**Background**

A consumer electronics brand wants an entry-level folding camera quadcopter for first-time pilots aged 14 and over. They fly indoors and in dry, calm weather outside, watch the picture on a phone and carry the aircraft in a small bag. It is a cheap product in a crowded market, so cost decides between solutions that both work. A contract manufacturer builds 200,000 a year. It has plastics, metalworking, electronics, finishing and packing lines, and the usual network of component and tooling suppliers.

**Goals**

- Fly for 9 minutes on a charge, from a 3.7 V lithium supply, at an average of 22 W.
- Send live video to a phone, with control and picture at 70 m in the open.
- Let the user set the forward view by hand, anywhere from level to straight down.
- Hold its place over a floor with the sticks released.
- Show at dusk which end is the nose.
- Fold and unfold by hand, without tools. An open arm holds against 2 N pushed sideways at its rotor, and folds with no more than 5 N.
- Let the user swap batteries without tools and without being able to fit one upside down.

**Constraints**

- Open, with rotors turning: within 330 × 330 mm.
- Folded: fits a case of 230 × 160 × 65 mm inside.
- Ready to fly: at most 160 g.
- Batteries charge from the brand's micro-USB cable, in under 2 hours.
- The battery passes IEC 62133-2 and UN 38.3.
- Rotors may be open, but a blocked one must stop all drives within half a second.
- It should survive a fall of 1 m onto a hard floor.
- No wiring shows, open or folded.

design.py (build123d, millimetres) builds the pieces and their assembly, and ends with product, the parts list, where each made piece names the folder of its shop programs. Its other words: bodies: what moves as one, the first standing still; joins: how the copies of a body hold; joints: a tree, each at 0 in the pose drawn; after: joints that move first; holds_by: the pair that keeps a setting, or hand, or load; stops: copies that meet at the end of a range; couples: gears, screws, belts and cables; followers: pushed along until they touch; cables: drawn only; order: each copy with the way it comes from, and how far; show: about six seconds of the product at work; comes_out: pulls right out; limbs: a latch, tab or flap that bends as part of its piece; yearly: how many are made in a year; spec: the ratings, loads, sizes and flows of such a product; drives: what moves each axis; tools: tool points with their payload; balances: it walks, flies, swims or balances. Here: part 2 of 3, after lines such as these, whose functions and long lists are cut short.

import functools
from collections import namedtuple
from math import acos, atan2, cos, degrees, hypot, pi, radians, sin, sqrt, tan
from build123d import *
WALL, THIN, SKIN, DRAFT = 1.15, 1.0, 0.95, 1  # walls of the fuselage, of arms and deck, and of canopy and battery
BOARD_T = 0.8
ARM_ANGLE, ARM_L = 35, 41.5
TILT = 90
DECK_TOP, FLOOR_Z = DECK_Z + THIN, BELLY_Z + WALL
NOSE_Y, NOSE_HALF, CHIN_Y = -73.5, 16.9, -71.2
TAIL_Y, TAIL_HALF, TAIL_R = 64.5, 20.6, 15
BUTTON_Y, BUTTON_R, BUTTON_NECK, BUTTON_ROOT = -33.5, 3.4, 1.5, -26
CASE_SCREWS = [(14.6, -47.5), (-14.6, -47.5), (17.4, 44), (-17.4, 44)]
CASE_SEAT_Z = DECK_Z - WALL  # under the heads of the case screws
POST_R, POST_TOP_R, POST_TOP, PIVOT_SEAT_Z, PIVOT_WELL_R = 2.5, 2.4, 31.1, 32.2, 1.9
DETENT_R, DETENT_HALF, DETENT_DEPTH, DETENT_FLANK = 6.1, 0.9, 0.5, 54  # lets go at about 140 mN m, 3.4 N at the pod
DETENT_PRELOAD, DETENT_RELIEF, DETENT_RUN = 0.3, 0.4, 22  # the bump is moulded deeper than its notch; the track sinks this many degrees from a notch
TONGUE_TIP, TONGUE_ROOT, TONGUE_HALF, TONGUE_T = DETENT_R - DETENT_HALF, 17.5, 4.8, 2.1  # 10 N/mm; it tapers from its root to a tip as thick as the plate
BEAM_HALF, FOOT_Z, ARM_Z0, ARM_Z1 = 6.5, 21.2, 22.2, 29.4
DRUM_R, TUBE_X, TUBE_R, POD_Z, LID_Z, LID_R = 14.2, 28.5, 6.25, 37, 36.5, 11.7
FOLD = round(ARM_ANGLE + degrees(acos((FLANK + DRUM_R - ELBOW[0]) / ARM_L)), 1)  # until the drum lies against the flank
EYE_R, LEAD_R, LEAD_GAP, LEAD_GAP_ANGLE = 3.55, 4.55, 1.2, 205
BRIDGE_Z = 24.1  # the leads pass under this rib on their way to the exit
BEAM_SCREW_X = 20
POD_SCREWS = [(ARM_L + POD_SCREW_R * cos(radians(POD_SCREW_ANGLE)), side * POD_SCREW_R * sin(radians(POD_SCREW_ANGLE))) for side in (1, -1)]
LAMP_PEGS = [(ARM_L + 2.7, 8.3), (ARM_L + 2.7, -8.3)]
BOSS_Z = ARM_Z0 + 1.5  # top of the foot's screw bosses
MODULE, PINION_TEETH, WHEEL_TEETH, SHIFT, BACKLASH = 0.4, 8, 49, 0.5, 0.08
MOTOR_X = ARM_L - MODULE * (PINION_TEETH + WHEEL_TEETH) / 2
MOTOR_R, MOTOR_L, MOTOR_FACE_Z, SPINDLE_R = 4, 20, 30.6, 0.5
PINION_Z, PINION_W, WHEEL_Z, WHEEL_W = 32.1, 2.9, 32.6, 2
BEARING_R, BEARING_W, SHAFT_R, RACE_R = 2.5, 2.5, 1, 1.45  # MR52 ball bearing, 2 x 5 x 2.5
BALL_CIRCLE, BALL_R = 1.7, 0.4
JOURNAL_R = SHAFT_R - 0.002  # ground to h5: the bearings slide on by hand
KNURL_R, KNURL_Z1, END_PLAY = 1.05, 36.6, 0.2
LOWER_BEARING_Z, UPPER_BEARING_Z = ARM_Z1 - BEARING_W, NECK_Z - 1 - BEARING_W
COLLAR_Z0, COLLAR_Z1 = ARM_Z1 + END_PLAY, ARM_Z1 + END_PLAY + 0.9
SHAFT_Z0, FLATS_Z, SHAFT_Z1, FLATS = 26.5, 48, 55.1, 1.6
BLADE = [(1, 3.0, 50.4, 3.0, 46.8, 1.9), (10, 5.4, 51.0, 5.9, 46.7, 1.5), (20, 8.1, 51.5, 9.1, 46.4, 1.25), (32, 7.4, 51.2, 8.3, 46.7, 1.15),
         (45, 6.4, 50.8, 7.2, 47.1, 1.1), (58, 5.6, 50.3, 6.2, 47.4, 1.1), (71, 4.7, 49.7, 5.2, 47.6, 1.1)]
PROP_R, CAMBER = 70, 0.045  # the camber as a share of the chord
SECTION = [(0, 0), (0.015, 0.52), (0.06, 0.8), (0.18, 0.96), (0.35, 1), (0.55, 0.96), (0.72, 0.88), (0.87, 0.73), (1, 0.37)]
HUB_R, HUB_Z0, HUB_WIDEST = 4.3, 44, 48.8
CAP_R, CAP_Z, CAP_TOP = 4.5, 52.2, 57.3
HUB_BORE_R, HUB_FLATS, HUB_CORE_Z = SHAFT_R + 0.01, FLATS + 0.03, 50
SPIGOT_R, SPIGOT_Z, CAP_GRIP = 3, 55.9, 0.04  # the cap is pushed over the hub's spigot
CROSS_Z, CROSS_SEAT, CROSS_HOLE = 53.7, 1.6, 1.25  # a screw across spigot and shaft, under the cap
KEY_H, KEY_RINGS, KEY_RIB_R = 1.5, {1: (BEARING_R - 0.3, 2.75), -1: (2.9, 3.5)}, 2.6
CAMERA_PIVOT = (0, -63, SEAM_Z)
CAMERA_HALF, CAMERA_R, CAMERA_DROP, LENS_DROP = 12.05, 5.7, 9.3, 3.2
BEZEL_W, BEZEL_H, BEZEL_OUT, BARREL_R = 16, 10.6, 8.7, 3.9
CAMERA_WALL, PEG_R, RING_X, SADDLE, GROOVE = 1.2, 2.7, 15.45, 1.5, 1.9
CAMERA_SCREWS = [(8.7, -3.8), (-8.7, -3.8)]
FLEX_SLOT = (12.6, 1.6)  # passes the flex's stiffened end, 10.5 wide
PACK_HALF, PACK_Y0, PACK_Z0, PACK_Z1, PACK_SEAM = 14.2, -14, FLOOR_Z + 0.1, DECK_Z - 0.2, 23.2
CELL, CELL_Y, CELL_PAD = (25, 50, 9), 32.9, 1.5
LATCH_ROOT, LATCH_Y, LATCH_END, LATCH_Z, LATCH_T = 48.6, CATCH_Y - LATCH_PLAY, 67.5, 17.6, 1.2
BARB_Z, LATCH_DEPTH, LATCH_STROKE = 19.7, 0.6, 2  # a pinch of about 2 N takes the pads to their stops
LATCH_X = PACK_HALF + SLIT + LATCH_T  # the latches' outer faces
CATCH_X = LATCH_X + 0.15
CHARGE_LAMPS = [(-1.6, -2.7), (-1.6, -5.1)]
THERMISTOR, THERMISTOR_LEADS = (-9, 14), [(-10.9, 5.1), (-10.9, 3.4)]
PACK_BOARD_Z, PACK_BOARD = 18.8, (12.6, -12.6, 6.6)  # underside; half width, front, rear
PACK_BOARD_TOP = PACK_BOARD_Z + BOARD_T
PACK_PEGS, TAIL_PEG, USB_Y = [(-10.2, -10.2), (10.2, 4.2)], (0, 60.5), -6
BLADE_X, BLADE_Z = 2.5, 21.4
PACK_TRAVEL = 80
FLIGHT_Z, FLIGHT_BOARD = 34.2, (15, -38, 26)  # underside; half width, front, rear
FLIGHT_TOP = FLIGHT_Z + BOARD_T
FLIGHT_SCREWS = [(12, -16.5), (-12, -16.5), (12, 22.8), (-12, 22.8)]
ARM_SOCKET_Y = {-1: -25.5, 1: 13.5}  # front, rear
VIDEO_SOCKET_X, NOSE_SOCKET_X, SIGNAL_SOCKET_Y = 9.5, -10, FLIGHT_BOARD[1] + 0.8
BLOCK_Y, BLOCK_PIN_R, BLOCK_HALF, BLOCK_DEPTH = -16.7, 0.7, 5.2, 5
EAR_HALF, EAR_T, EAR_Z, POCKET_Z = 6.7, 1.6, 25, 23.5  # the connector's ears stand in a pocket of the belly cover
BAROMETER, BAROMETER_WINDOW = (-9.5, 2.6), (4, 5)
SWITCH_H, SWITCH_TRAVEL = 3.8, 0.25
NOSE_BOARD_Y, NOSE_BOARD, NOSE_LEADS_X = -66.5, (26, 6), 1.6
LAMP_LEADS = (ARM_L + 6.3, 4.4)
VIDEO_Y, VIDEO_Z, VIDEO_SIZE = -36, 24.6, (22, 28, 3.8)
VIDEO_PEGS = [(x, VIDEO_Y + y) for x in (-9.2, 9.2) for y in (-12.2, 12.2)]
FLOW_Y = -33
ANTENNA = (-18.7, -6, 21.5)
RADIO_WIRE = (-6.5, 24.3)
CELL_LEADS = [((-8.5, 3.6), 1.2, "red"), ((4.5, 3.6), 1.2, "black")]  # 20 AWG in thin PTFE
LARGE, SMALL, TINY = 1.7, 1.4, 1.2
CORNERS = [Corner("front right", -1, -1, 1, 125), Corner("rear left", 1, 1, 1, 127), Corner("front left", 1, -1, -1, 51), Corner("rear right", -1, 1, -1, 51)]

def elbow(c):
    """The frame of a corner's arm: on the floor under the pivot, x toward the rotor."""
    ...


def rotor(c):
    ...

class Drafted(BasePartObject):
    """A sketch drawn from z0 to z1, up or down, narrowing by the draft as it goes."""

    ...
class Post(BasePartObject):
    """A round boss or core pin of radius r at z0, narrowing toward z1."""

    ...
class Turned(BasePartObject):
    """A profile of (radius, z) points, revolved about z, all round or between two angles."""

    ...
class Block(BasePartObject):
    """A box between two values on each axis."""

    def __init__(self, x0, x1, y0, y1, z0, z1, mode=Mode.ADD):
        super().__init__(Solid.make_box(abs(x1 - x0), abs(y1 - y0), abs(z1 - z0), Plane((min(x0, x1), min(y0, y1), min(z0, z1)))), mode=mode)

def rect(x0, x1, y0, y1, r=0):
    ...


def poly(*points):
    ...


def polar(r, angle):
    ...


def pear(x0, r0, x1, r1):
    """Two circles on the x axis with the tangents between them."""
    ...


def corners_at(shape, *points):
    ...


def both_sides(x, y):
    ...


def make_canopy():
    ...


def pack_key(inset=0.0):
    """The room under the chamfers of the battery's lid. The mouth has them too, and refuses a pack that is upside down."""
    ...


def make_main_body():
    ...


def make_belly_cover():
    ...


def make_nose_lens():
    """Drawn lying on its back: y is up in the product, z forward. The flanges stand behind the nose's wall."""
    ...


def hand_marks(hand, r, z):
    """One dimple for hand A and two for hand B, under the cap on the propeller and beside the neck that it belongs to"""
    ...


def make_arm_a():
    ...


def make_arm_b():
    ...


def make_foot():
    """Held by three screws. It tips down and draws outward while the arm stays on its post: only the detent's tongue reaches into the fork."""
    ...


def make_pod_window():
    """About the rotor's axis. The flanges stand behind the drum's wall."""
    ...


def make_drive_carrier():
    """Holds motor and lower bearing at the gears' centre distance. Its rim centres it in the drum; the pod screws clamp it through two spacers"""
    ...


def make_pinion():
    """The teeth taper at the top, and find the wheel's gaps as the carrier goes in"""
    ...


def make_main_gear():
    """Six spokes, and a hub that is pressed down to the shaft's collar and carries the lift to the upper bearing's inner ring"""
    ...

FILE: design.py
def make_rotor_shaft():
    """Hardened, with ground journals, a collar and a knurl for the gear. Two flats bring the propeller's screw in line with the cross hole"""
    with BuildPart() as shaft:
        Turned((0, SHAFT_Z0), (SHAFT_R - 0.2, SHAFT_Z0), (JOURNAL_R, SHAFT_Z0 + 0.3), (JOURNAL_R, COLLAR_Z0), (RACE_R, COLLAR_Z0), (RACE_R, COLLAR_Z1), (KNURL_R, COLLAR_Z1),
               (KNURL_R, KNURL_Z1 - 0.2), (JOURNAL_R, KNURL_Z1), (JOURNAL_R, SHAFT_Z1 - 0.3), (SHAFT_R - 0.3, SHAFT_Z1), (0, SHAFT_Z1))
        for side in (1, -1):
            Block(-2, 2, side * FLATS / 2, side * 2, FLATS_Z, SHAFT_Z1, mode=Mode.SUBTRACT)
        with Locations(Plane.XZ.location * Pos(0, CROSS_Z)):
            Cylinder(CROSS_HOLE / 2, 4, mode=Mode.SUBTRACT)
    return shaft.part


def blade_rows():
    """The blade's table at every 5 mm of radius."""
    rows = []
    for r in range(BLADE[0][0], BLADE[-1][0] + 1, 5):
        a, b = next((a, b) for a, b in zip(BLADE, BLADE[1:]) if r <= b[0])
        rows.append([u + (v - u) * (r - a[0]) / (b[0] - a[0]) for u, v in zip(a, b)])
    return rows


def camber_point(row, hand, s):
    """On a section's camber line, a share s of the chord behind the leading edge."""
    r, ahead, z_lead, behind, z_trail, _ = row
    chord = ahead + behind
    return Vector(r, hand * (ahead - s * chord), z_lead + (z_trail - z_lead) * s + 4 * CAMBER * chord * s * (1 - s))


def aerofoil(row, hand):
    """A round nose, the greatest thickness at a third of the chord, and a trailing edge of 0.4."""
    points = [camber_point(row, hand, s) + Vector(0, 0, side * share * row[5] / 2) for side, run in ((1, SECTION[:0:-1]), (-1, SECTION)) for s, share in run]
    return Face(Wire([Edge.make_spline(points, parameters=list(range(len(points)))), Edge.make_line(points[-1], points[0])]))


def cross_screw_holes():
    """The pilot hole through the spigot, and the well for the screw's head on its +y side."""
    with BuildPart() as holes:
        with Locations(Location((0, 0, CROSS_Z), (-90, 0, 0))):
            Post(0.4 * TINY, -HUB_R, HUB_R, 0)
            Post(TINY, CROSS_SEAT, HUB_R, 0)
    return holes.part


def propeller(hand):
    _, ahead, _, behind, _, _ = BLADE[-1]
    marks, holes = hand_marks(hand, HUB_R - 0.65, CAP_Z), cross_screw_holes()
    with BuildSketch() as outline:  # rounds the corners of the tip
        add(poly((0, hand * (ahead + 8)), (PROP_R, hand * (ahead + 0.3)), (PROP_R, -hand * (behind + 0.3)), (0, -hand * (behind + 8))))
        fillet(outline.vertices().group_by(Axis.X)[-1], 2.6)
    with BuildPart() as blade:
        loft([aerofoil(row, hand) for row in blade_rows()])
        Drafted(outline.sketch, HUB_Z0, CAP_TOP, 0, mode=Mode.INTERSECT)
    with BuildPart() as bore:  # blind, with a lead-in and two flats: its roof rests on the shaft's end
        Turned((0, HUB_Z0), (HUB_BORE_R + 0.3, HUB_Z0), (HUB_BORE_R + 0.04, HUB_Z0 + 0.5), (HUB_BORE_R, FLATS_Z), (HUB_BORE_R, SHAFT_Z1), (0, SHAFT_Z1))
        for side in (1, -1):
            Block(-2, 2, side * HUB_FLATS / 2, side * 2, FLATS_Z + 0.2, SHAFT_Z1, mode=Mode.SUBTRACT)
    with BuildPart() as prop:
        Turned((0, HUB_Z0), (HUB_R - 0.7, HUB_Z0), (HUB_R - 0.08, HUB_Z0 + 1.6), (HUB_R, HUB_WIDEST), (HUB_R - 0.06, CAP_Z),
               (SPIGOT_R, CAP_Z), (SPIGOT_R, CAP_Z + 2), (1.6, SPIGOT_Z), (0, SPIGOT_Z))
        with PolarLocations(0, 2):
            add(blade.part)
        Turned((1.8, HUB_Z0), (3.05, HUB_Z0), (2.99, HUB_CORE_Z), (1.9, HUB_CORE_Z), mode=Mode.SUBTRACT)  # cored from below
        if hand < 0:  # ribs that stop on hand A's ring, and room outside them for hand B's. Hand A's ring runs in the plain core
            with PolarLocations(0, 4, 45):
                Drafted(rect(1.5, 3.3, -0.4, 0.4), HUB_CORE_Z, HUB_Z0, 0.6)
            Turned((KEY_RIB_R, HUB_Z0), (HUB_R, HUB_Z0), (HUB_R, HUB_Z0 + KEY_H), (KEY_RIB_R + 0.03, HUB_Z0 + KEY_H), mode=Mode.SUBTRACT)
        add([bore.part, marks, holes], mode=Mode.SUBTRACT)
    return prop.part


def make_propeller_a():
    return propeller(1)


def make_propeller_b():
    return propeller(-1)


def make_cap():
    """Pushed over the propeller's spigot down to the hub. It hides the cross screw and keeps it from backing out."""
    height, bore_r, roof = CAP_TOP - CAP_Z, SPIGOT_R - CAP_GRIP, SPIGOT_Z - CAP_Z + 0.3
    with BuildPart() as cap:
        with BuildSketch(Plane.XZ):
            with BuildLine():
                ThreePointArc((CAP_R, 0), (3.5, 3.0), (0.8, height))
                Polyline((0.8, height), (0, height), (0, roof), (1.5, roof), (bore_r, 2.2), (bore_r, 0.4), (bore_r + 0.35, 0), (CAP_R, 0))  # inside
            make_face()
        revolve(axis=Axis.Z)
    return cap.part


# ---------------------------------------------------------------- camera: x across, y up, z forward, about the pivot

def pegs():
    """Both pegs whole: a journal, and a groove for a 3 x 1.5 O-ring."""
    half = [(PEG_R, CAMERA_HALF - CAMERA_WALL / 2), (PEG_R, RING_X - GROOVE / 2), (1.5, RING_X - GROOVE / 2), (1.5, RING_X + GROOVE / 2), (2.0, RING_X + GROOVE / 2), (1.8, RING_X + 2.05)]
    with BuildPart() as both:
        with Locations(Rot(0, 90, 0), Rot(0, -90, 0)):
            Turned((0, half[0][1]), *half, (0, half[-1][1]))
    return both.part


def camera_outline(inset=0.0):
    return rect(inset - CAMERA_HALF, CAMERA_HALF - inset, inset - CAMERA_DROP, CAMERA_R - inset, 1.6 - inset)


def camera_front_room():
    with BuildPart() as room:
        Drafted(camera_outline(CAMERA_WALL), 0, CAMERA_R - CAMERA_WALL)
        with Locations((0, -LENS_DROP)):
            Drafted(pear((BEZEL_H - BEZEL_W) / 2, BEZEL_H / 2 - CAMERA_WALL, (BEZEL_W - BEZEL_H) / 2, BEZEL_H / 2 - CAMERA_WALL), CAMERA_R - CAMERA_WALL, BEZEL_OUT - CAMERA_WALL)
    return room.part


def make_camera_front():
    with BuildPart() as front:
        Drafted(camera_outline(), 0, CAMERA_R)
        fillet(front.edges().group_by(Axis.Z)[-1], 0.6)
        with Locations((0, -LENS_DROP)):
            Drafted(pear((BEZEL_H - BEZEL_W) / 2, BEZEL_H / 2, (BEZEL_W - BEZEL_H) / 2, BEZEL_H / 2), CAMERA_R, BEZEL_OUT, 2)
        fillet(front.edges().group_by(Axis.Z)[-1], 0.5)
        add(pegs() & Block(-20, 20, -5, 5, 0, 5, mode=Mode.PRIVATE))
        add(camera_front_room(), mode=Mode.SUBTRACT)
        with Locations((0, -LENS_DROP)):
            Turned((0, BEZEL_OUT - CAMERA_WALL), (BARREL_R + 0.1, BEZEL_OUT - CAMERA_WALL), (BARREL_R + 0.1, BEZEL_OUT - 0.3), (BARREL_R + 0.4, BEZEL_OUT), (0, BEZEL_OUT), mode=Mode.SUBTRACT)
        with Locations(*CAMERA_SCREWS):
            Post(1.65, CAMERA_R - CAMERA_WALL, -0.5)
            Post(0.4 * SMALL, -0.5, CAMERA_R - CAMERA_WALL, 0, mode=Mode.SUBTRACT)
        for side in (1, -1):  # ribs that key and stop the module's base
            Drafted(rect(side * 4.3, side * 5.45, -CAMERA_DROP + 0.6, -CAMERA_DROP + 2.4), CAMERA_R - CAMERA_WALL, 0, 0.5)
            Drafted(rect(side * 4.3, side * 5.45, 0.4, CAMERA_R - 0.6), CAMERA_R - CAMERA_WALL, 0, 0.5)
    return front.part


def camera_back_form(inset=0.0):
    """Round about the pivot at the top, so that it clears the deck at any tilt."""
    with BuildSketch(Plane.YZ) as side:
        add(rect(-CAMERA_DROP - 0.1 + inset, CAMERA_R - inset, inset - CAMERA_R, 8))
        fillet(side.vertices().group_by(Axis.Y)[0].sort_by(Axis.X)[-1], CAMERA_R - inset)
        fillet(side.vertices().group_by(Axis.Y)[0].sort_by(Axis.X)[0], 3 - inset)
    with BuildPart() as form:
        Drafted(camera_outline(inset), 0, inset - CAMERA_R - 1)
        extrude(side.sketch, amount=20, both=True, mode=Mode.INTERSECT)
    return form.part


def camera_back_wells():
    with BuildPart() as wells:
        with Locations(*CAMERA_SCREWS):
            Post(1.5, -CAMERA_R, -1.6)
    return wells.part


def flex_slot():
    width, height = FLEX_SLOT
    return Drafted(rect(-width / 2, width / 2, -LENS_DROP - height / 2, -LENS_DROP + height / 2), -CAMERA_R, 0, mode=Mode.PRIVATE)


def make_camera_back():
    with BuildPart() as back:
        add(camera_back_form())
        add(pegs() & Block(-20, 20, -5, 5, -5, 0, mode=Mode.PRIVATE))
        add(camera_back_form(CAMERA_WALL), mode=Mode.SUBTRACT)
        with Locations(*CAMERA_SCREWS):
            Post(2.7, CAMERA_WALL / 2 - CAMERA_R, 0)
            Post(1.62, 0, -0.5, 0, mode=Mode.SUBTRACT)
            Post(0.8, 0, -2, 0, mode=Mode.SUBTRACT)
        add(camera_back_wells(), mode=Mode.SUBTRACT)
        for x in (-3.6, 3.6):  # ribs behind the module
            Drafted(rect(x - 0.6, x + 0.6, -LENS_DROP - 3, -LENS_DROP + 3), CAMERA_WALL / 2 - CAMERA_R, -2.3)
        add(flex_slot(), mode=Mode.SUBTRACT)
    return back.part


# ---------------------------------------------------------------- battery module

def pack_outline(inset=0.0):
    with BuildSketch() as s:
        add(rect(inset - PACK_HALF, PACK_HALF - inset, PACK_Y0 + inset, TAIL_Y - inset))
        fillet(s.vertices().group_by(Axis.Y)[-1], 8 - inset)
        fillet(s.vertices().group_by(Axis.Y)[0], 1.6 - inset)
    return s.sketch


def tray_hollows():
    """The tray's room, with notches for the blades and for the micro-USB B socket."""
    top = PACK_SEAM
    with BuildPart() as hollows:
        Drafted(pack_outline(SKIN), top, PACK_Z0 + SKIN)
        for x in (-BLADE_X, BLADE_X):
            Drafted(rect(x - 0.9, x + 0.9, PACK_Y0 - 1, PACK_Y0 + 2), top, PACK_BOARD_TOP)
        Drafted(rect(PACK_HALF - 2, PACK_HALF + 1, USB_Y - 4.4, USB_Y + 4.4), top, PACK_BOARD_Z + 0.2)
    return hollows.part


def latch(side):
    """A spring arm outside the pack's closed wall. The barb has a ramp in front and a square catch behind; the pad stands out at the tail, to pinch and pull."""
    inner, barb, pad = LATCH_X - LATCH_T, CATCH_X + LATCH_DEPTH, LATCH_END - 5
    sided = lambda *points: [(side * x, y) for x, y in points]
    with BuildSketch() as spring:
        add(poly(*sided((PACK_HALF - 0.5, LATCH_ROOT - 1.3), (LATCH_X, LATCH_ROOT - 1.3), (LATCH_X, pad + 1), (inner, pad + 1), (inner, LATCH_ROOT), (PACK_HALF - 0.5, LATCH_ROOT))))
        fillet(corners_at(spring, *sided((inner, LATCH_ROOT))), 0.5)
        fillet(corners_at(spring, *sided((LATCH_X, LATCH_ROOT - 1.3))), 1.4)
    with BuildPart() as part:
        Drafted(spring.sketch, PACK_SEAM, LATCH_Z, 0.6)
        Drafted(poly(*sided((LATCH_X - 0.3, LATCH_Y - 3.7), (barb, LATCH_Y - 0.6), (barb, LATCH_Y), (LATCH_X - 0.3, LATCH_Y))), PACK_SEAM, BARB_Z, 0.6)
        Drafted(poly(*sided((inner, pad), (LATCH_X, pad), (LATCH_X, LATCH_END - 2.5), (LATCH_X + 0.9, LATCH_END - 0.8), (LATCH_X + 0.9, LATCH_END), (inner, LATCH_END))), PACK_SEAM, PACK_Z0 + 0.5, 0.6)
    return part.part


def make_battery_tray():
    floor, latches = PACK_Z0 + SKIN, [latch(side) for side in (1, -1)]
    with BuildPart() as tray:
        Drafted(pack_outline(), PACK_SEAM, PACK_Z0)
        fillet(tray.edges().group_by(Axis.Z)[0], 0.8)
        for side in (1, -1):  # stops behind the latches' pads
            Drafted(rect(side * 7, side * (LATCH_X - LATCH_T - LATCH_STROKE), TAIL_Y - 1.35, TAIL_Y - 0.15), PACK_SEAM, BARB_Z, 0.6)
        add(tray_hollows(), mode=Mode.SUBTRACT)
        add(latches)
        with Locations(*PACK_PEGS):
            Post(1.3, floor, PACK_BOARD_Z)
        with Locations(TAIL_PEG):
            Post(1.3, floor, PACK_BOARD_TOP)
        with Locations(*PACK_PEGS, TAIL_PEG):  # these locate the board, and the lid for welding
            Turned((0, PACK_BOARD_Z), (0.73, PACK_BOARD_Z), (0.72, PACK_BOARD_TOP + 1.2), (0.5, PACK_BOARD_TOP + 1.5), (0, PACK_BOARD_TOP + 1.5))
        with Locations((7, -11), (-11, 1)):  # under the board's other corners
            Post(0.9, floor, PACK_BOARD_Z)
        Drafted(rect(-7, 7, PACK_BOARD[2] + 0.05, CELL_Y - CELL[1] / 2 - 0.05), floor, PACK_SEAM - 2, 0.6)  # between board and cell
        with Locations((0, 30)), GridLocations(0, 3, 1, 3):  # thumb grips
            Drafted(rect(-5, 5, -0.5, 0.5), PACK_Z0, PACK_Z0 + 0.25, 20, mode=Mode.SUBTRACT)
    return tray.part


def lid_room(inset=SKIN):
    with BuildPart() as room:
        Drafted(pack_outline(inset), PACK_SEAM, PACK_Z1 - inset)
        add(pack_key(inset), mode=Mode.INTERSECT)
    return room.part


def lamp_slot():
    """The charger's lamps show here."""
    (x, y0), (_, y1) = CHARGE_LAMPS
    return Drafted(rect(x - 1, x + 1, y0 + 1.3, y1 - 1.3, 0.9), PACK_Z1, PACK_Z1 - SKIN, mode=Mode.PRIVATE)


def make_battery_lid():
    with BuildPart() as lid:
        Drafted(pack_outline(), PACK_SEAM, PACK_Z1)
        fillet(lid.edges().group_by(Axis.Z)[-1], 0.8)
        add(pack_key(), mode=Mode.INTERSECT)
        add(lid_room(), mode=Mode.SUBTRACT)
        add(lamp_slot(), mode=Mode.SUBTRACT)
        with Locations(*PACK_PEGS, TAIL_PEG):  # posts that take the tray's pegs and hold the board down
            Post(1.85, PACK_Z1 - SKIN, PACK_BOARD_TOP, 0.6)
            Post(0.79, PACK_BOARD_TOP, PACK_Z1 - SKIN, 0.6, mode=Mode.SUBTRACT)
    return lid.part


# ---------------------------------------------------------------- bare boards and foam

def flight_board_outline():
    return rect(-FLIGHT_BOARD[0], *FLIGHT_BOARD, 2)


def make_flight_board():
    with BuildPart() as board:
        extrude(flight_board_outline(), amount=BOARD_T)
        with Locations(*FLIGHT_SCREWS, *both_sides(BLADE_X, BLOCK_Y)):
            Hole(0.8)
    return board.part


def battery_board_outline():
    return rect(-PACK_BOARD[0], *PACK_BOARD, 1)


def make_battery_board():
    with BuildPart() as board:
        extrude(battery_board_outline(), amount=BOARD_T)
        with Locations(*PACK_PEGS):
            Hole(0.8)
    return board.part


def nose_board_outline():
    return rect(-NOSE_BOARD[0] / 2, NOSE_BOARD[0] / 2, 0, NOSE_BOARD[1], 0.5)


def make_nose_board():
    with BuildPart() as board:
        extrude(nose_board_outline(), amount=BOARD_T)
    return board.part


def lamp_board_outline():
    half = [(ARM_L + 0.5, 10.6), (ARM_L + 4.8, 10.6), (ARM_L + 10.2, 4.5)]
    return poly(*half, *[(x, -y) for x, y in half[::-1]])


def make_lamp_board():
    with BuildPart() as board:
        extrude(lamp_board_outline(), amount=BOARD_T)
        with Locations(*LAMP_PEGS):
            Hole(0.8)
    return board.part


FOAMS = {"Barometer foam": (10, 11, 2), "Barometer cover": (10, 11, 2), "Cell pad": (20, 44, CELL_PAD)}


def foam(name, window=None):
    length, width, thickness = FOAMS[name]
    with BuildPart() as pad:
        extrude(rect(-length / 2, length / 2, -width / 2, width / 2, 1), amount=thickness)
        if window:
            extrude(rect(-window[0] / 2, window[0] / 2, -window[1] / 2, window[1] / 2, 0.5), amount=thickness, mode=Mode.SUBTRACT)
    return pad.part


def make_barometer_foam():
    """An open-cell frame round the sensor, which breathes through its walls. Nothing touches the sensor's port."""
    return foam("Barometer foam", BAROMETER_WINDOW)


def make_barometer_cover():
    """Stuck on the frame, 1 mm above the sensor, against light and the rotors' wash."""
    return foam("Barometer cover")


def make_cell_pad():
    return foam("Cell pad")



def make_screw(d, length):
    with BuildPart() as screw:
        Turned((0, -length), (0.09 * d, -length), (d / 2, 0.8 * d - length), (d / 2, 0), (0.95 * d, 0), (0.95 * d, 0.48 * d), (0.66 * d, 0.83 * d), (0, 0.83 * d))
        with PolarLocations(0, 2, 0, 180):
            Block(-0.45 * d, 0.45 * d, -0.1 * d, 0.1 * d, 0.35 * d, d, mode=Mode.SUBTRACT)
    return screw.part


def make_bearing_inner():
    with BuildPart() as ring:
        Turned((SHAFT_R, 0), (RACE_R, 0), (RACE_R, BEARING_W), (SHAFT_R, BEARING_W))
        with Locations((0, 0, BEARING_W / 2)):
            Torus(BALL_CIRCLE, BALL_R + 0.02, mode=Mode.SUBTRACT)
    return ring.part


def make_bearing_outer():
    with BuildPart() as ring:
        Turned((1.48, 0.15), (2.1, 0.15), (2.1, 0), (BEARING_R, 0), (BEARING_R, BEARING_W), (2.1, BEARING_W), (2.1, BEARING_W - 0.15), (1.48, BEARING_W - 0.15))
        with Locations((0, 0, BEARING_W / 2)):
            Torus(BALL_CIRCLE, BALL_R)
    return ring.part


def make_o_ring():
    with BuildPart() as ring:
        Torus(2.25, 0.75)
    return ring.part


def make_motor_can():
    with BuildPart() as can:
        Turned((0, -MOTOR_L), (MOTOR_R - 0.2, -MOTOR_L), (MOTOR_R, 0.2 - MOTOR_L), (MOTOR_R, -0.3), (MOTOR_R - 0.3, 0), (1.3, 0), (1.3, 0.6),
               (SPINDLE_R + 0.03, 0.6), (SPINDLE_R + 0.03, -17.05), (0, -17.05))
    return can.part


def make_motor_spindle():
    top = PINION_Z + PINION_W - MOTOR_FACE_Z
    with BuildPart() as spindle:
        Turned((0, -17), (SPINDLE_R, -17), (SPINDLE_R, top - 0.1), (SPINDLE_R - 0.1, top), (0, top))
    return spindle.part

def make_camera_module():
    """8.5 mm base with an M7 lens, about the lens's axis."""
    with BuildPart() as module:
        Block(-4.25, 4.25, -4.25, 4.25, -2.3, CAMERA_R - CAMERA_WALL)
        Post(BARREL_R, 0, BEZEL_OUT - 0.7, 0)
    return module.part


def make_camera_glass():
    with BuildPart() as glass:
        with BuildSketch(Plane.XZ):
            with BuildLine():
                rim = (BARREL_R - 0.1, 0)
                ThreePointArc(rim, (rim[0] / 2, 0.45), (0, 0.6))
                Polyline((0, 0.6), (0, 0), rim)
            make_face()
        revolve(axis=Axis.Z)
    return glass.part


def make_flow_camera():
    with BuildPart() as module:
        Block(-4.12, 4.12, -4.12, 4.12, 0, 5)
        Post(2, 0, -0.6, 0)
    return module.part


def make_video_module():
    width, length, height = VIDEO_SIZE
    with BuildPart() as module:
        Block(-width / 2, width / 2, -length / 2, length / 2, 0, 1)
        Block(-9, 9, -5, 11, 1, height)  # shield
        Block(-6, 6, -length / 2, -10, 1, 2.2)  # front camera's flex socket
        Block(-5, 5, 10, length / 2, -1.2, 0)  # belly camera's flex socket
        with Locations(*[(x, y - VIDEO_Y) for x, y in VIDEO_PEGS]):
            Post(0.85, 0, height, 0, mode=Mode.SUBTRACT)
    return module.part


def make_antenna():
    with BuildPart() as antenna:
        Cylinder(1.5, 26, rotation=(90, 0, 0))
    return antenna.part


def make_cell():
    with BuildPart() as cell:
        Box(*CELL, align=(Align.CENTER, Align.CENTER, Align.MIN))
        fillet(cell.edges().filter_by(Axis.Y), 1.5)
    return cell.part


def make_thermistor():
    with BuildPart() as thermistor:
        Block(-2, 2, -3, 3, 0, 0.5)
    return thermistor.part


def make_contact_block():
    """Two pins up through the flight board, two blades toward the pack, and two ears for the housing."""
    with BuildPart() as block:
        Block(-BLOCK_HALF, BLOCK_HALF, -BLOCK_DEPTH / 2, BLOCK_DEPTH / 2, BLADE_Z - 2.2, FLIGHT_Z)
        Block(-EAR_HALF, EAR_HALF, -BLOCK_DEPTH / 2, EAR_T - BLOCK_DEPTH / 2, BLADE_Z - 2.2, EAR_Z)
        for x in (-BLADE_X, BLADE_X):
            extrude(Plane.XY.offset(BLADE_Z - 1.3) * poly((x - 0.3, 2.5), (x + 0.3, 2.5), (x + 0.3, 6.8), (x + 0.1, 7.3), (x - 0.1, 7.3), (x - 0.3, 6.8)), amount=2.6)
            with Locations((x, 0)):
                Post(BLOCK_PIN_R, FLIGHT_Z, FLIGHT_TOP + 1, 0)
    return block.part


def make_pack_receptacle():
    with BuildPart() as receptacle:
        Block(-5, 5, 0, 5, 0, 3.6)
        for x in (-BLADE_X, BLADE_X):
            Block(x - 0.3, x + 0.3, 0, 4, 0.35, 3.25, mode=Mode.SUBTRACT)
    return receptacle.part


# JST side-entry sockets, mouth at the origin facing +x: width, depth, height, depth of the plug's pocket, how far the plug stands out
PH4, SH4, SH2 = (9.9, 7.6, 4.8, 4.8, 2.0), (6, 4.25, 2.9, 2.9, 2.0), (4, 4.25, 2.9, 2.9, 2.0)


def plug_section(size, grip=0.0):
    """The plug's section, with the key that lets it in one way only."""
    width, _, height, _, _ = size
    with BuildSketch(Plane.YZ) as s:
        add(rect(0.6 - width / 2 - grip, width / 2 - 0.6 + grip, 0.5, height - 0.7))
        add(rect(-0.6, 0.6, 0.5, height))
    return s.sketch


def make_socket(size):
    width, depth, height, pocket, _ = size
    with BuildPart() as socket:
        Block(-depth, 0, -width / 2, width / 2, 0, height)
        extrude(plug_section(size), amount=-pocket, mode=Mode.SUBTRACT)
    return socket.part


def make_plug(size):
    width, _, height, pocket, out = size
    with BuildPart() as plug:
        extrude(plug_section(size, 0.02), amount=-pocket)
        Block(0, out, -width / 2, width / 2, 0.5, height - 0.5)
    return plug.part


def make_switch_body():
    with BuildPart() as switch:
        Block(-2.25, 2.25, -2.25, 2.25, 0, SWITCH_H - 0.8)
        Turned((0, 1.2 - SWITCH_TRAVEL), (1.65, 1.2 - SWITCH_TRAVEL), (1.65, 1.8), (1.3, 1.8), (1.3, SWITCH_H), (0, SWITCH_H), mode=Mode.SUBTRACT)
    return switch.part


def make_switch_plunger():
    with BuildPart() as plunger:
        Turned((0, 1.2), (1.6, 1.2), (1.6, 1.8), (1.25, 1.8), (1.25, SWITCH_H), (0, SWITCH_H))
    return plunger.part


# ---------------------------------------------------------------- places

CAMERA = Location(CAMERA_PIVOT, (90, 0, 0))
CELL_Z = PACK_Z0 + SKIN + CELL_PAD
VIDEO_SOCKET = Location((VIDEO_SOCKET_X, SIGNAL_SOCKET_Y, FLIGHT_TOP), (0, 0, -90))
NOSE_SOCKET = Location((NOSE_SOCKET_X, SIGNAL_SOCKET_Y, FLIGHT_TOP), (0, 0, -90))
NOSE_BOARD_PLACE = Location((0, NOSE_BOARD_Y, DECK_TOP), (90, 0, 0))
HAND_A, HAND_B = CORNERS[:2], CORNERS[2:]


def arm_socket(c):
    return Location((c.sx * FLIGHT_BOARD[0], ARM_SOCKET_Y[c.sy], FLIGHT_TOP), (0, 0, 90 - 90 * c.sx))


def head_down(x, y, z):
    return Location((x, y, z), (180, 0, 0))


if __name__ == "__main__":
    arm_a, arm_b, foot, carrier, window = make_arm_a(), make_arm_b(), make_foot(), make_drive_carrier(), make_pod_window()
    pinion, gear, shaft, cap, lamp = make_pinion(), make_main_gear(), make_rotor_shaft(), make_cap(), make_lamp_board()
    prop_a, prop_b, can, spindle = make_propeller_a(), make_propeller_b(), make_motor_can(), make_motor_spindle()
    outer, inner, cross_screw = make_bearing_outer(), make_bearing_inner(), make_screw(TINY, 4.5)
    o_ring, socket, plug = make_o_ring(), make_socket(PH4), make_plug(PH4)
    case_screw, pivot_screw, long_screw, short_screw = make_screw(LARGE, 8), make_screw(LARGE, 6), make_screw(SMALL, 10), make_screw(SMALL, 4.5)
    bearing_places = [elbow(c) * Pos(ARM_L, 0, z) for z in (LOWER_BEARING_Z, UPPER_BEARING_Z) for c in CORNERS]
    assembly = Compound(children=[
        Location() * make_main_body(),  # Main body-1
        Location() * make_belly_cover(),  # Belly cover-1
        Location() * make_canopy(),  # Canopy-1
        Location((0, NOSE_Y + 2.65, DECK_TOP + 0.05), (90, 0, 0)) * make_nose_lens(),  # Nose lens-1
        NOSE_BOARD_PLACE * make_nose_board(),  # Nose board-1
        Pos(0, 0, FLIGHT_Z) * make_flight_board(),  # Flight board-1
        Pos(*BAROMETER, FLIGHT_TOP) * make_barometer_foam(),  # Barometer foam-1
        Pos(*BAROMETER, FLIGHT_TOP + FOAMS["Barometer foam"][2]) * make_barometer_cover(),  # Barometer cover-1
        Pos(0, BLOCK_Y, 0) * make_contact_block(),  # Contact block-1
        Pos(0, BUTTON_Y, FLIGHT_TOP) * make_switch_body(),  # Power switch-1
        Pos(0, BUTTON_Y, FLIGHT_TOP) * make_switch_plunger(),  # Switch plunger-1
        *[arm_socket(c) * socket for c in CORNERS],  # Arm socket
        *[arm_socket(c) * plug for c in CORNERS],  # Arm plug
        VIDEO_SOCKET * make_socket(SH4),  # Video socket-1
        VIDEO_SOCKET * make_plug(SH4),  # Video plug-1
        NOSE_SOCKET * make_socket(SH2),  # Nose socket-1
        NOSE_SOCKET * make_plug(SH2),  # Nose plug-1
        Pos(0, VIDEO_Y, VIDEO_Z) * make_video_module(),  # Video module-1
        Pos(ANTENNA) * make_antenna(),  # Antenna-1
        Pos(0, FLOW_Y, FLOOR_Z) * make_flow_camera(),  # Belly camera-1
        CAMERA * make_camera_front(),  # Camera front-1
        CAMERA * make_camera_back(),  # Camera back-1
        CAMERA * Pos(0, -LENS_DROP, 0) * make_camera_module(),  # Camera module-1
        CAMERA * Pos(0, -LENS_DROP, BEZEL_OUT - 0.7) * make_camera_glass(),  # Camera glass-1
        *[CAMERA * Location((x, 0, 0), (0, 90, 0)) * o_ring for x in (RING_X, -RING_X)],  # O-ring
        Location() * make_battery_tray(),  # Battery tray-1
        Location() * make_battery_lid(),  # Battery lid-1
        Pos(0, 0, PACK_BOARD_Z) * make_battery_board(),  # Battery board-1
        Pos(0, PACK_BOARD[1], PACK_BOARD_TOP) * make_pack_receptacle(),  # Pack receptacle-1
        Pos(0, CELL_Y, CELL_Z - CELL_PAD) * make_cell_pad(),  # Cell pad-1
        Pos(0, CELL_Y, CELL_Z) * make_cell(),  # Cell-1
        Pos(*THERMISTOR, CELL_Z + CELL[2]) * make_thermistor(),  # Thermistor-1
        *[elbow(c) * arm_a for c in HAND_A],  # Arm A
        *[elbow(c) * arm_b for c in HAND_B],  # Arm B
        *[elbow(c) * foot for c in CORNERS],  # Foot
        *[elbow(c) * carrier for c in CORNERS],  # Drive carrier
        *[elbow(c) * Pos(ARM_L, 0, 0) * window for c in CORNERS],  # Pod window
        *[elbow(c) * Pos(0, 0, BOSS_Z) * lamp for c in CORNERS],  # Lamp board
        *[elbow(c) * Pos(MOTOR_X, 0, MOTOR_FACE_Z) * can for c in CORNERS],  # Motor
        *[elbow(c) * Pos(MOTOR_X, 0, MOTOR_FACE_Z) * spindle for c in CORNERS],  # Motor spindle
        *[elbow(c) * Pos(MOTOR_X, 0, PINION_Z) * pinion for c in CORNERS],  # Pinion
        *[elbow(c) * Pos(ARM_L, 0, WHEEL_Z) * gear for c in CORNERS],  # Main gear
        *[place * outer for place in bearing_places],  # Bearing outer ring
        *[place * inner for place in bearing_places],  # Bearing inner ring
        *[rotor(c) * shaft for c in CORNERS],  # Rotor shaft
        *[rotor(c) * prop_a for c in HAND_A],  # Propeller A
        *[rotor(c) * prop_b for c in HAND_B],  # Propeller B
        *[rotor(c) * Location((0, CROSS_SEAT, CROSS_Z), (-90, 0, 0)) * cross_screw for c in CORNERS],  # Propeller screw
        *[rotor(c) * Pos(0, 0, CAP_Z) * cap for c in CORNERS],  # Cap
        *[head_down(x, y, CASE_SEAT_Z) * case_screw for x, y in CASE_SCREWS],  # Case screw
        *[elbow(c) * Pos(0, 0, PIVOT_SEAT_Z) * pivot_screw for c in CORNERS],  # Pivot screw
        *[elbow(c) * head_down(x, y, BOSS_Z - 1) * long_screw for x, y in POD_SCREWS for c in CORNERS],  # Pod screw
        *[elbow(c) * head_down(BEAM_SCREW_X, 0, BOSS_Z - 1) * short_screw for c in CORNERS],  # Small screw
        *[Pos(x, y, FLIGHT_TOP) * short_screw for x, y in FLIGHT_SCREWS],  # Small screw
        *[CAMERA * head_down(x, y, -1.6) * short_screw for x, y in CAMERA_SCREWS],  # Small screw
    ])


# ---------------------------------------------------------------- wiring

def spot(place, *point):
    return [round(v, 2) for v in (place * Pos(*point)).position]


def lead(d, finish, *stretches):
    """A wire through stretches of (body, frame, points); at each point it heads from the one before to the one after."""
    run = [(body, Vector(spot(place, *p))) for body, place, points in stretches for p in points]
    through = []
    for k, (body, p) in enumerate(run):
        way = sum(((b - a).normalized() for (_, a), (_, b) in zip(run[max(k - 1, 0):k + 1], run[max(k - 1, 0) + 1:k + 2])), Vector())
        through.append([body, [round(v, 2) for v in p], [round(v, 3) for v in way.normalized()]])
    return {"d": d, "finish": finish, "through": through}


def arm_leads(c):
    """Motor pair, 28 AWG, and lamp pair, 32 AWG: along the beam, up the lead exit beside the eye, through the stub's upper cheek to the plug."""
    end_z, lamp_z = MOTOR_FACE_Z - MOTOR_L, BOSS_Z + BOARD_T
    rise = MOTOR_X - TUBE_R + 0.6  # outside the motor's sleeve
    from_motor = lambda y, z: [(rise + 5.2, y, end_z), (rise + 4.44, y, end_z - 1.84), (rise + 2.6, y, end_z - 2.6), (rise + 0.76, y, end_z - 1.84), (rise, y, end_z),
                               (rise, y, z - 6), (rise, y, z - 3.2), (rise - 0.8, y - 0.6, z - 1), (rise - 2.8, -2.2, z), (BEAM_SCREW_X - 1, -3.3, z)]
    from_lamp = lambda side: [(LAMP_LEADS[0], side * LAMP_LEADS[1], lamp_z), (LAMP_LEADS[0] - 0.6, side * LAMP_LEADS[1], lamp_z + 1.4), (LAMP_LEADS[0] - 2, side * 4.5, lamp_z + 2),
                              (ARM_L, side * 4.7, lamp_z + 1.7), (MOTOR_X + 6, side * 4.75, 23.1), (MOTOR_X, side * 4.75, 22.9), (MOTOR_X - 5, side * 4.75, 23.1)]
    inner, outer, upper, lower = LEAD_R - 0.48, LEAD_R + 0.28, BRIDGE_Z - 0.45, BRIDGE_Z - 1.15  # two by two under the bridge
    runs = [(0.7, from_motor(0.4, 26.6) + [(11, -3.7, 25.4)], inner, upper), (0.7, from_motor(-0.4, 25.7) + [(11, -4.5, 25.1)], outer, upper),
            (0.5, from_lamp(1) + [(BEAM_SCREW_X - 1, 4.1, 24.3), (12, -0.5, 24.2)], inner, lower),
            (0.5, from_lamp(-1) + [(BEAM_SCREW_X - 1, -4.6, 24.3), (11, -4.6, 24.2)], outer, lower)]
    colours = dict(enumerate((*(("white", "black") if c.hand > 0 else ("red", "blue")), "yellow", "green"), 1))  # by the plug's pole
    poles = (1, 2, 4, 3) if c.hand > 0 else (1, 2, 3, 4)  # the lamp board isn't mirrored with the arm: in both hands pole 3 (VSW) goes to its plus pad, on -y
    leads = []
    for k, ((d, run, r, z), pole) in enumerate(zip(runs, poles)):
        angle, bend = 254 - 11 * k, 2.5
        run += [(7.5, 0.35 - r, z + 0.7), (4.6, 0.3 - r, z), *[(*polar(r, a), z) for a in range(284, angle + 20, -11)]]
        run += [(*polar(r, angle + 9), z + 0.3 * bend), (*polar(r, angle), z + bend), (*polar(r, angle), ARM_Z1 + 0.3), (polar(r, angle)[0] - 0.8, polar(r, angle)[1], 31.5)]
        across = 0.9 * (k - 1.5)
        cheek = [(-8.5, 0.5 * (across + polar(r, angle)[1]), 32), (-15, across, 26.5), (-21.5, across, 31.6)]  # the loop pays out 4 mm as the arm folds
        x, y, z = 19.5 + 0.3 * pole, ARM_SOCKET_Y[c.sy] + c.sx * (2 * pole - 5), FLIGHT_TOP + PH4[2] / 2
        mouth = FLIGHT_BOARD[0] + PH4[4]
        inboard = [(21.7, c.sy * 35.8, 32.3), (x, y + c.sy * 3, z - 0.9), (x - 0.9, y + c.sy * 0.9, z - 0.2), (mouth, y, z)]
        mirrored = lambda points: [(u, c.hand * v, w) for u, v, w in points]
        leads.append(lead(d, f"{colours[pole]} plastic", (f"{c.name} arm", elbow(c), mirrored(run)), ("fuselage", elbow(c), mirrored(cheek)),
                          ("fuselage", Location(), [(c.sx * u, v, w) for u, v, w in inboard])))
    return leads


def body_leads():
    here, leads = Location(), []
    plug_y, plug_z = SIGNAL_SOCKET_Y - SH4[4], FLIGHT_TOP + SH4[2] / 2
    module_top = VIDEO_Z + 1
    for k, colour in enumerate(("red", "black", "yellow", "white")):  # supply and serial line of the video module
        x = VIDEO_SOCKET_X - 1.5 + k
        leads.append(lead(0.6, f"{colour} plastic", ("fuselage", here, [(x, plug_y, plug_z), (x - 0.2, plug_y - 2.8, plug_z - 1.2), (x - 1.5, plug_y - 4, plug_z - 4), (x - 2.5, plug_y - 4, module_top + 3), (x - 2.5, plug_y - 4, module_top)])))
    for side, colour in ((-1, "red"), (1, "black")):  # nose lamps
        x = NOSE_SOCKET_X + side / 2
        leads.append(lead(0.5, f"{colour} plastic", ("fuselage", here, [(x, plug_y, plug_z), (x, plug_y - 4, plug_z), (side * NOSE_LEADS_X - 1, -57, 35), (side * NOSE_LEADS_X, NOSE_BOARD_Y + 3, DECK_TOP + 3), (side * NOSE_LEADS_X, NOSE_BOARD_Y, DECK_TOP + 3)])))
    front = VIDEO_Y - VIDEO_SIZE[1] / 2
    leads.append(lead(0.2, "orange plastic", ("camera", CAMERA, [(0, -LENS_DROP, -2.3), (0, -LENS_DROP, -CAMERA_R)]),
                      ("fuselage", here, [(0, -55.3, 23), (0, -54.4, 27.5), (0, -52, 27.3), (0, front - 1, module_top + 0.7), (0, front, module_top + 0.6)])))
    rear = VIDEO_Y + VIDEO_SIZE[1] / 2
    leads.append(lead(0.2, "orange plastic", ("fuselage", here, [(0, FLOW_Y + 4.1, FLOOR_Z + 4.8), (0, rear - 1, FLOOR_Z + 5.2), (0, rear + 1.1, VIDEO_Z - 2), (0, rear + 0.9, VIDEO_Z - 0.9), (0, rear, VIDEO_Z - 0.6)])))
    leads.append(lead(0.8, "grey plastic", ("fuselage", here, [(-VIDEO_SIZE[0] / 2, VIDEO_Y + 4, module_top - 0.5), (ANTENNA[0] + 2.5, VIDEO_Y + 6, 24), (ANTENNA[0], ANTENNA[1] - 18, ANTENNA[2] + 0.3), (ANTENNA[0], ANTENNA[1] - 13, ANTENNA[2])])))
    leads.append(lead(0.6, "white plastic", ("fuselage", here, [(RADIO_WIRE[0], RADIO_WIRE[1], FLIGHT_TOP), (RADIO_WIRE[0], RADIO_WIRE[1] + 0.8, FLIGHT_TOP + 1.8), (RADIO_WIRE[0], RADIO_WIRE[1] + 3, FLIGHT_TOP + 2.5), (RADIO_WIRE[0], RADIO_WIRE[1] + 29, FLIGHT_TOP + 1.5)])))
    for (x, y), d, colour in CELL_LEADS:  # cell's tabs to the battery board
        leads.append(lead(d, f"{colour} plastic", ("battery", here, [(x, y, PACK_BOARD_TOP), (x, y + 1.2, PACK_BOARD_TOP + 3), (x, CELL_Y - CELL[1] / 2, PACK_BOARD_TOP + 4.2)])))
    film_y, film_z = THERMISTOR[1] - 3, CELL_Z + CELL[2] + 0.25
    for k, (x, y) in enumerate(THERMISTOR_LEADS):  # thermistor to the battery board
        end = THERMISTOR[0] - 0.6 + 1.2 * k
        leads.append(lead(0.3, "white plastic", ("battery", here, [(x, y, PACK_BOARD_TOP), (x, y, PACK_BOARD_TOP + 4), (end - 0.6, 6, film_z - 0.9), (end, CELL_Y - CELL[1] / 2, film_z), (end, film_y, film_z)])))
    return leads


# ---------------------------------------------------------------- product

BLACK = "#2b2b2d plastic"
ARM_COPY = ["Arm A-1", "Arm A-2", "Arm B-1", "Arm B-2"]
PROP_COPY = ["Propeller A-1", "Propeller A-2", "Propeller B-1", "Propeller B-2"]
NUMBERED = list(zip(range(1, 5), CORNERS, ARM_COPY, PROP_COPY))
MOTOR = "coreless brushed motor 8 x 20, 3.7 V 2 A, knurled 1 mm shaft"
BALL_BEARING = "ball bearing MR52ZZ 2 x 5 x 2.5"
CAMERA_UNIT = "camera module 8.5 mm, M7 lens 120 deg, with flex"
TACT = "tactile switch 4.5 x 4.5 x 3.8, 2.6 N, 50 mA"
RATIO = WHEEL_TEETH / PINION_TEETH
LATCH_ANGLE = degrees((LATCH_DEPTH + 0.35) / (LATCH_Y - LATCH_ROOT))
LATCHES = {"left latch": 1, "right latch": -1}
DETENT_ANGLE = degrees((DETENT_DEPTH + DETENT_PRELOAD + 0.05) / (TONGUE_ROOT - DETENT_R))


def made(name, material, finish, **more):
    return {name: {"folder": name.lower().replace(" ", "_"), "material": material, "finish": finish, **more}}


def bought(name, what, material, finish, grams):
    return {name: {"bought": what, "material": material, "finish": finish, "grams": grams}}


def heading(c, *way):
    """A direction of a corner's arm, in the product's frame."""
    return [round(a - b, 4) for a, b in zip((elbow(c) * Pos(*way)).position, elbow(c).position)]


def laid_along(c, x, y, _=0):
    """The turn that lays a propeller along a direction."""
    return c.hand * round((degrees(atan2(y, x)) - c.blade_angle + 90) % 180 - 90, 1)


def clear_to_fold(c):
    """An arm folds with its own propeller along it and its neighbour's across the fuselage."""
    return {f"{o.name} rotor": laid_along(o, *(heading(c, 1, 0, 0) if o is c else (1, 0))) for o in CORNERS if o.sx == c.sx}


def stowed(c):
    """The turn that sets the propellers of one side parallel, so that both arms can fold."""
    return c.hand * (90 - c.sx * 39 - c.blade_angle)


def put(copies, way=None, travel=30):
    return {"put": copies if isinstance(copies, list) else [copies], **({"from": way, "travel": travel} if way else {})}


def each(name, *numbers):
    return [f"{name}-{n}" for n in numbers or range(1, 5)]


def bearing(n):
    return [f"Bearing outer ring-{n}", f"Bearing inner ring-{n}"]


UP, DOWN, BACK = [0, 0, 1], [0, 0, -1], [0, 1, 0]


def arm_steps(n, arm_copy):
    """An arm is built upside down and closed by its foot."""
    return [
        {"group": f"motor {n}", "steps": [put([f"Motor-{n}", f"Motor spindle-{n}"]), put(f"Pinion-{n}", UP, 8)]},
        {"group": f"carrier {n}", "steps": [put(f"Drive carrier-{n}"), put(bearing(n), UP, 8), put(f"@motor {n}", DOWN, 16)]},
        {"group": f"shaft {n}", "steps": [put(f"Rotor shaft-{n}"), put(f"Main gear-{n}", UP, 28)]},
        {"group": f"arm {n}", "steps": [
            put(arm_copy), put(bearing(n + 4), DOWN, 24), put(f"@shaft {n}", DOWN, 34), put(f"@carrier {n}", DOWN, 18), put(f"Pod window-{n}", DOWN, 10),
            put(f"Lamp board-{n}", DOWN, 18), put(f"Foot-{n}", DOWN, 18), put([f"Pod screw-{n}", f"Pod screw-{n + 4}", f"Small screw-{n}"], DOWN, 28)]}]


product = {
    "name": "Folding camera quadcopter",
    "yearly": 200000,
    "balances": True,
    "pieces": {
        **{k: v for name in ("Main body", "Belly cover", "Canopy", "Foot", "Camera front", "Camera back", "Battery tray", "Battery lid") for k, v in made(name, "ABS", BLACK).items()},
        **made("Arm A", "PC-ABS", BLACK), **made("Arm B", "PC-ABS", BLACK),
        **made("Propeller A", "PP", "black plastic"), **made("Propeller B", "PP", "black plastic"),
        **made("Cap", "ABS", "chrome"),
        **made("Nose lens", "PC", "#472326 plastic"), **made("Pod window", "PC", "#333336 plastic"),
        **made("Drive carrier", "PC-ABS", "black plastic"), **made("Pinion", "PA6", "grey plastic"), **made("Main gear", "acetal (POM)", "dark grey plastic"),
        **made("Rotor shaft", "bolt steel 23MnB4", "blackened steel"),
        **{k: v for name in ("Flight board", "Battery board", "Nose board", "Lamp board") for k, v in made(name, "FR4", "green plastic").items()},
        **{k: v for name in FOAMS for k, v in made(name, "foam", "black foam").items()},
        **bought("Motor", MOTOR, "steel", "nickel", 4.17), **bought("Motor spindle", MOTOR, "steel", "steel", 0.13),
        **bought("Bearing outer ring", BALL_BEARING, "steel", "steel", 0.13), **bought("Bearing inner ring", BALL_BEARING, "steel", "steel", 0.06),
        **bought("Camera module", CAMERA_UNIT, "plastic", "black plastic", 0.9), **bought("Camera glass", CAMERA_UNIT, "glass", "#3d4c78 plastic", 0.03),
        **bought("Belly camera", "optical flow camera module 8 mm, with flex", "plastic", "black plastic", 0.5),
        **bought("Video module", "Wi-Fi video module 3.7 V 1.2 W, two camera inputs", "FR4", "steel", 3),
        **bought("Antenna", "sleeved dipole antenna 2.4 GHz", "plastic", "black plastic", 0.5),
        **bought("Cell", "lithium polymer pouch cell 902550, 3.7 V 1100 mAh 25 C", "lithium polymer", "aluminium", 21),
        **bought("Thermistor", "NTC film thermistor 10k B3435, with leads", "plastic", "orange plastic", 0.03),
        **bought("Contact block", "blade battery connector, 2 poles, 10 A, plug with ears", "PA6", "black plastic", 1),
        **bought("Pack receptacle", "blade battery connector, 2 poles, 10 A, receptacle", "PA6", "black plastic", 0.4),
        **bought("Power switch", TACT, "plastic", "steel", 0.1), **bought("Switch plunger", TACT, "plastic", "black plastic", 0.02),
        **bought("Arm socket", "JST S4B-PH-K socket, 4 poles, 2 A", "PA6", "white plastic", 0.3), **bought("Arm plug", "JST PHR-4 plug, 2 A", "PA6", "white plastic", 0.2),
        **bought("Video socket", "JST SM04B-SRSS socket, 1 A", "PA6", "white plastic", 0.1), **bought("Video plug", "JST SHR-04V plug, 1 A", "PA6", "white plastic", 0.05),
        **bought("Nose socket", "JST SM02B-SRSS socket, 1 A", "PA6", "white plastic", 0.07), **bought("Nose plug", "JST SHR-02V plug, 1 A", "PA6", "white plastic", 0.03),
        "O-ring": {"bought": "ORING 3x1.5"},
        "Propeller screw": {"bought": "TAPPING 1.2x4.5"},
        "Case screw": {"bought": "TAPPING 1.7x8"},
        "Pivot screw": {"bought": "TAPPING 1.7x6", "finish": "blackened steel"},
        "Pod screw": {"bought": "TAPPING 1.4x10"},
        "Small screw": {"bought": "TAPPING 1.4x4.5"},
    },
    "bodies": {
        "fuselage": ["Main body-1", "Belly cover-1", "Canopy-1"],
        "camera": ["Camera front-1", "Camera back-1", "Camera module-1", "Camera glass-1", *each("O-ring", 1, 2), *each("Small screw", 9, 10)],
        "battery": ["Battery tray-1", "Battery lid-1", "Battery board-1", "Pack receptacle-1", "Cell pad-1", "Cell-1", "Thermistor-1"],
        "plunger": ["Switch plunger-1"],
        **{f"{c.name} arm": [arm_copy, *(f"{name}-{n}" for name in ("Foot", "Drive carrier", "Pod window", "Lamp board", "Motor", "Small screw")),
                             *each("Bearing outer ring", n, n + 4), *each("Pod screw", n, n + 4)] for n, c, arm_copy, _ in NUMBERED},
        **{f"{c.name} rotor": [f"Rotor shaft-{n}", prop, *(f"{name}-{n}" for name in ("Main gear", "Propeller screw", "Cap")),
                               *each("Bearing inner ring", n, n + 4)] for n, c, _, prop in NUMBERED},
        **{f"{c.name} armature": [f"Motor spindle-{n}", f"Pinion-{n}"] for n, c, _, _ in NUMBERED},
    },
    "joins": [
        *[[part, "Flight board-1", "solder"] for part in ("Contact block-1", "Power switch-1", "Video socket-1", "Nose socket-1", *each("Arm socket"))],
        # The plugs are held by their housings' friction lock, and pull out by hand
        *[[f"Arm plug-{n}", f"Arm socket-{n}", "press"] for n in range(1, 5)],
        ["Video plug-1", "Video socket-1", "press"], ["Nose plug-1", "Nose socket-1", "press"],
        ["Camera glass-1", "Camera module-1", "glue"], ["Belly camera-1", "Belly cover-1", "glue"], ["Antenna-1", "Belly cover-1", "glue"],
        # The foams are self-adhesive, the cell's pad on both faces
        ["Barometer foam-1", "Flight board-1", "glue"], ["Barometer cover-1", "Barometer foam-1", "glue"], ["Cell pad-1", "Battery tray-1", "glue"], ["Cell-1", "Cell pad-1", "glue"],
        ["Thermistor-1", "Cell-1", "glue"],
        # The pack is welded by ultrasound, on a bead that melts away and isn't drawn
        ["Battery lid-1", "Battery tray-1", "weld"], ["Pack receptacle-1", "Battery board-1", "solder"],
        # The bearings' inner rings slide on the shaft: the gear's hub bears on the upper one in flight, the collar on the lower one at rest.
        *[[a, b, "press"] for n, _, arm_copy, prop in NUMBERED for a, b in (
            (f"Motor-{n}", f"Drive carrier-{n}"), (f"Pinion-{n}", f"Motor spindle-{n}"), (f"Main gear-{n}", f"Rotor shaft-{n}"), (f"Cap-{n}", prop),
            (f"Bearing outer ring-{n}", f"Drive carrier-{n}"), (f"Bearing outer ring-{n + 4}", arm_copy))],
    ],
    "joints": [
        # One arm of a side reaches the flank alone; both together stop at STOW, with their propellers parallel.
        *[{"name": f"{c.name} elbow", "type": "hinge", "on": "fuselage", "moves": f"{c.name} arm", "at": spot(elbow(c), 0, 0, ARM_Z0 + 3), "axis": [0, 0, -c.hand], "range": [0, FOLD],
           "after": clear_to_fold(c), "holds_by": [f"Foot-{n}", "Belly cover-1"]} for n, c, _, _ in NUMBERED],
        *[{"name": f"{c.name} rotor", "type": "hinge", "on": f"{c.name} arm", "moves": f"{c.name} rotor", "at": spot(rotor(c), 0, 0, WHEEL_Z), "axis": [0, 0, c.hand]} for c in CORNERS],
        *[{"name": f"{c.name} motor", "type": "hinge", "on": f"{c.name} arm", "moves": f"{c.name} armature", "at": spot(elbow(c), MOTOR_X, 0, MOTOR_FACE_Z - 5), "axis": [0, 0, c.hand]} for c in CORNERS],
        {"name": "camera tilt", "type": "hinge", "on": "fuselage", "moves": "camera", "at": list(CAMERA_PIVOT), "axis": [1, 0, 0], "range": [0, TILT], "holds_by": ["O-ring-1", "Belly cover-1"]},
        # The pack is charged out of the aircraft: the fuselage covers its USB socket.
        {"name": "battery", "type": "slide", "on": "fuselage", "moves": "battery", "at": [0, CELL_Y, PACK_SEAM], "axis": BACK, "range": [0, PACK_TRAVEL], "comes_out": True,
         "after": dict.fromkeys(LATCHES, LATCH_ANGLE), "holds_by": ["Battery tray-1", "Belly cover-1"]},
        {"name": "switch", "type": "slide", "on": "fuselage", "moves": "plunger", "at": [0, BUTTON_Y, FLIGHT_TOP + 2], "axis": DOWN, "range": [0, SWITCH_TRAVEL], "holds_by": ["Switch plunger-1", "Power switch-1"]},
    ],
    "limbs": [
        *[{"name": name, "of": "Battery tray-1", "box": [[min(xs), LATCH_ROOT, PACK_Z0], [max(xs), LATCH_END + 0.5, PACK_SEAM + 0.5]],
           "at": [side * (LATCH_X - LATCH_T / 2), LATCH_ROOT, (LATCH_Z + PACK_SEAM) / 2], "axis": [0, 0, side], "range": [0, LATCH_ANGLE]}
          for name, side in LATCHES.items() for xs in [(side * (PACK_HALF + 0.3), side * (LATCH_X + 1.5))]],
        *[{"name": f"{c.name} detent", "of": f"Foot-{n}", "box": [[TONGUE_TIP - 0.5, -BEAM_HALF, FOOT_Z - 1.2], [TONGUE_ROOT, BEAM_HALF, FOOT_Z + TONGUE_T + 0.2]],
           "at": spot(elbow(c), TONGUE_ROOT, 0, FOOT_Z + TONGUE_T / 2), "axis": heading(c, 0, 1, 0), "range": [0, DETENT_ANGLE]} for n, c, _, _ in NUMBERED],
    ],
    "followers": [
        *[{"joint": f"{c.name} detent", "between": [f"{c.name} detent", "Belly cover-1"], "toward": -1} for n, c, _, _ in NUMBERED],
    ],
    "stops": [
        *[{"joint": f"{c.name} elbow", "at": at, "between": [arm_copy, "Main body-1"]} for _, c, arm_copy, _ in NUMBERED for at in (0, FOLD)],
        {"joint": "camera tilt", "at": 0, "between": ["Camera front-1", "Main body-1"]},
        {"joint": "camera tilt", "at": TILT, "between": ["Camera back-1", "Main body-1"]},
        {"joint": "battery", "at": 0, "between": ["Battery tray-1", "Belly cover-1"]},
    ],
    "couples": [{"follows": f"{c.name} motor", "drive": f"{c.name} rotor", "ratio": -RATIO, "between": [f"Pinion-{n}", f"Main gear-{n}"]} for n, c, _, _ in NUMBERED],
    # 0.8 mN m rated and 1.28 at 2 A from the motor, through the gears at 90 %; 6,000 rpm
    "drives": [{"joint": f"{c.name} rotor", "by": [f"Motor-{n}", f"Motor spindle-{n}"], "rated": 0.0044, "peak": 0.007, "speed": 36000, "brake": False} for n, c, _, _ in NUMBERED],
    "tools": [{"on": "Camera module-1", "at": spot(CAMERA, 0, -LENS_DROP, BEZEL_OUT), "payload_kg": 0}],
    # Rails: VBAT, 3.0 to 4.2 V, 8.6 A at full throttle, from the cell through the battery board's fuse (15 A), its protection switches (they trip at 15 A at the least, 30 A as a rule)
    #        and the blade connector (10 A). VSW, VBAT behind the power button's latch, 0.6 A: video module, lamps and the regulator. +3V0, 60 mA: processor, gyro, barometer, radio.
    # Each motor (2 A): VBAT and the drain of its own MOSFET (5 A, flyback diode, gate pulled down), by poles 1 and 2 of its arm's plug and a 28 AWG pair.
    # Each MOSFET's source stands on a 20 milliohm shunt, which the processor reads at every pulse. It holds the motor to 2 A, where it would stall at 5 A,
    # and stops all four when one stays at that limit on a short pulse for 0.2 s: a blocked rotor.
    # The cell's thermistor: two leads to the charger on the battery board, which is set to 0.8 A.
    # Each pod lamp (15 mA): VSW and the lamp MOSFET, by poles 3 and 4 and a 32 AWG pair. Nose lamps (2 x 10 mA): the nose plug.
    # Video module (0.35 A): VSW, ground and two serial lines by the video plug; both cameras by flat flex; its antenna by coaxial lead.
    # Gyro and barometer sit on the flight board's I2C bus, the radio on SPI with a wire antenna, whose far end is free.
    # The button sets the latch, and the processor holds it; at the next press the processor lets go, which drops VSW and all four gates.
    "cables": [*[wire for c in CORNERS for wire in arm_leads(c)], *body_leads()],
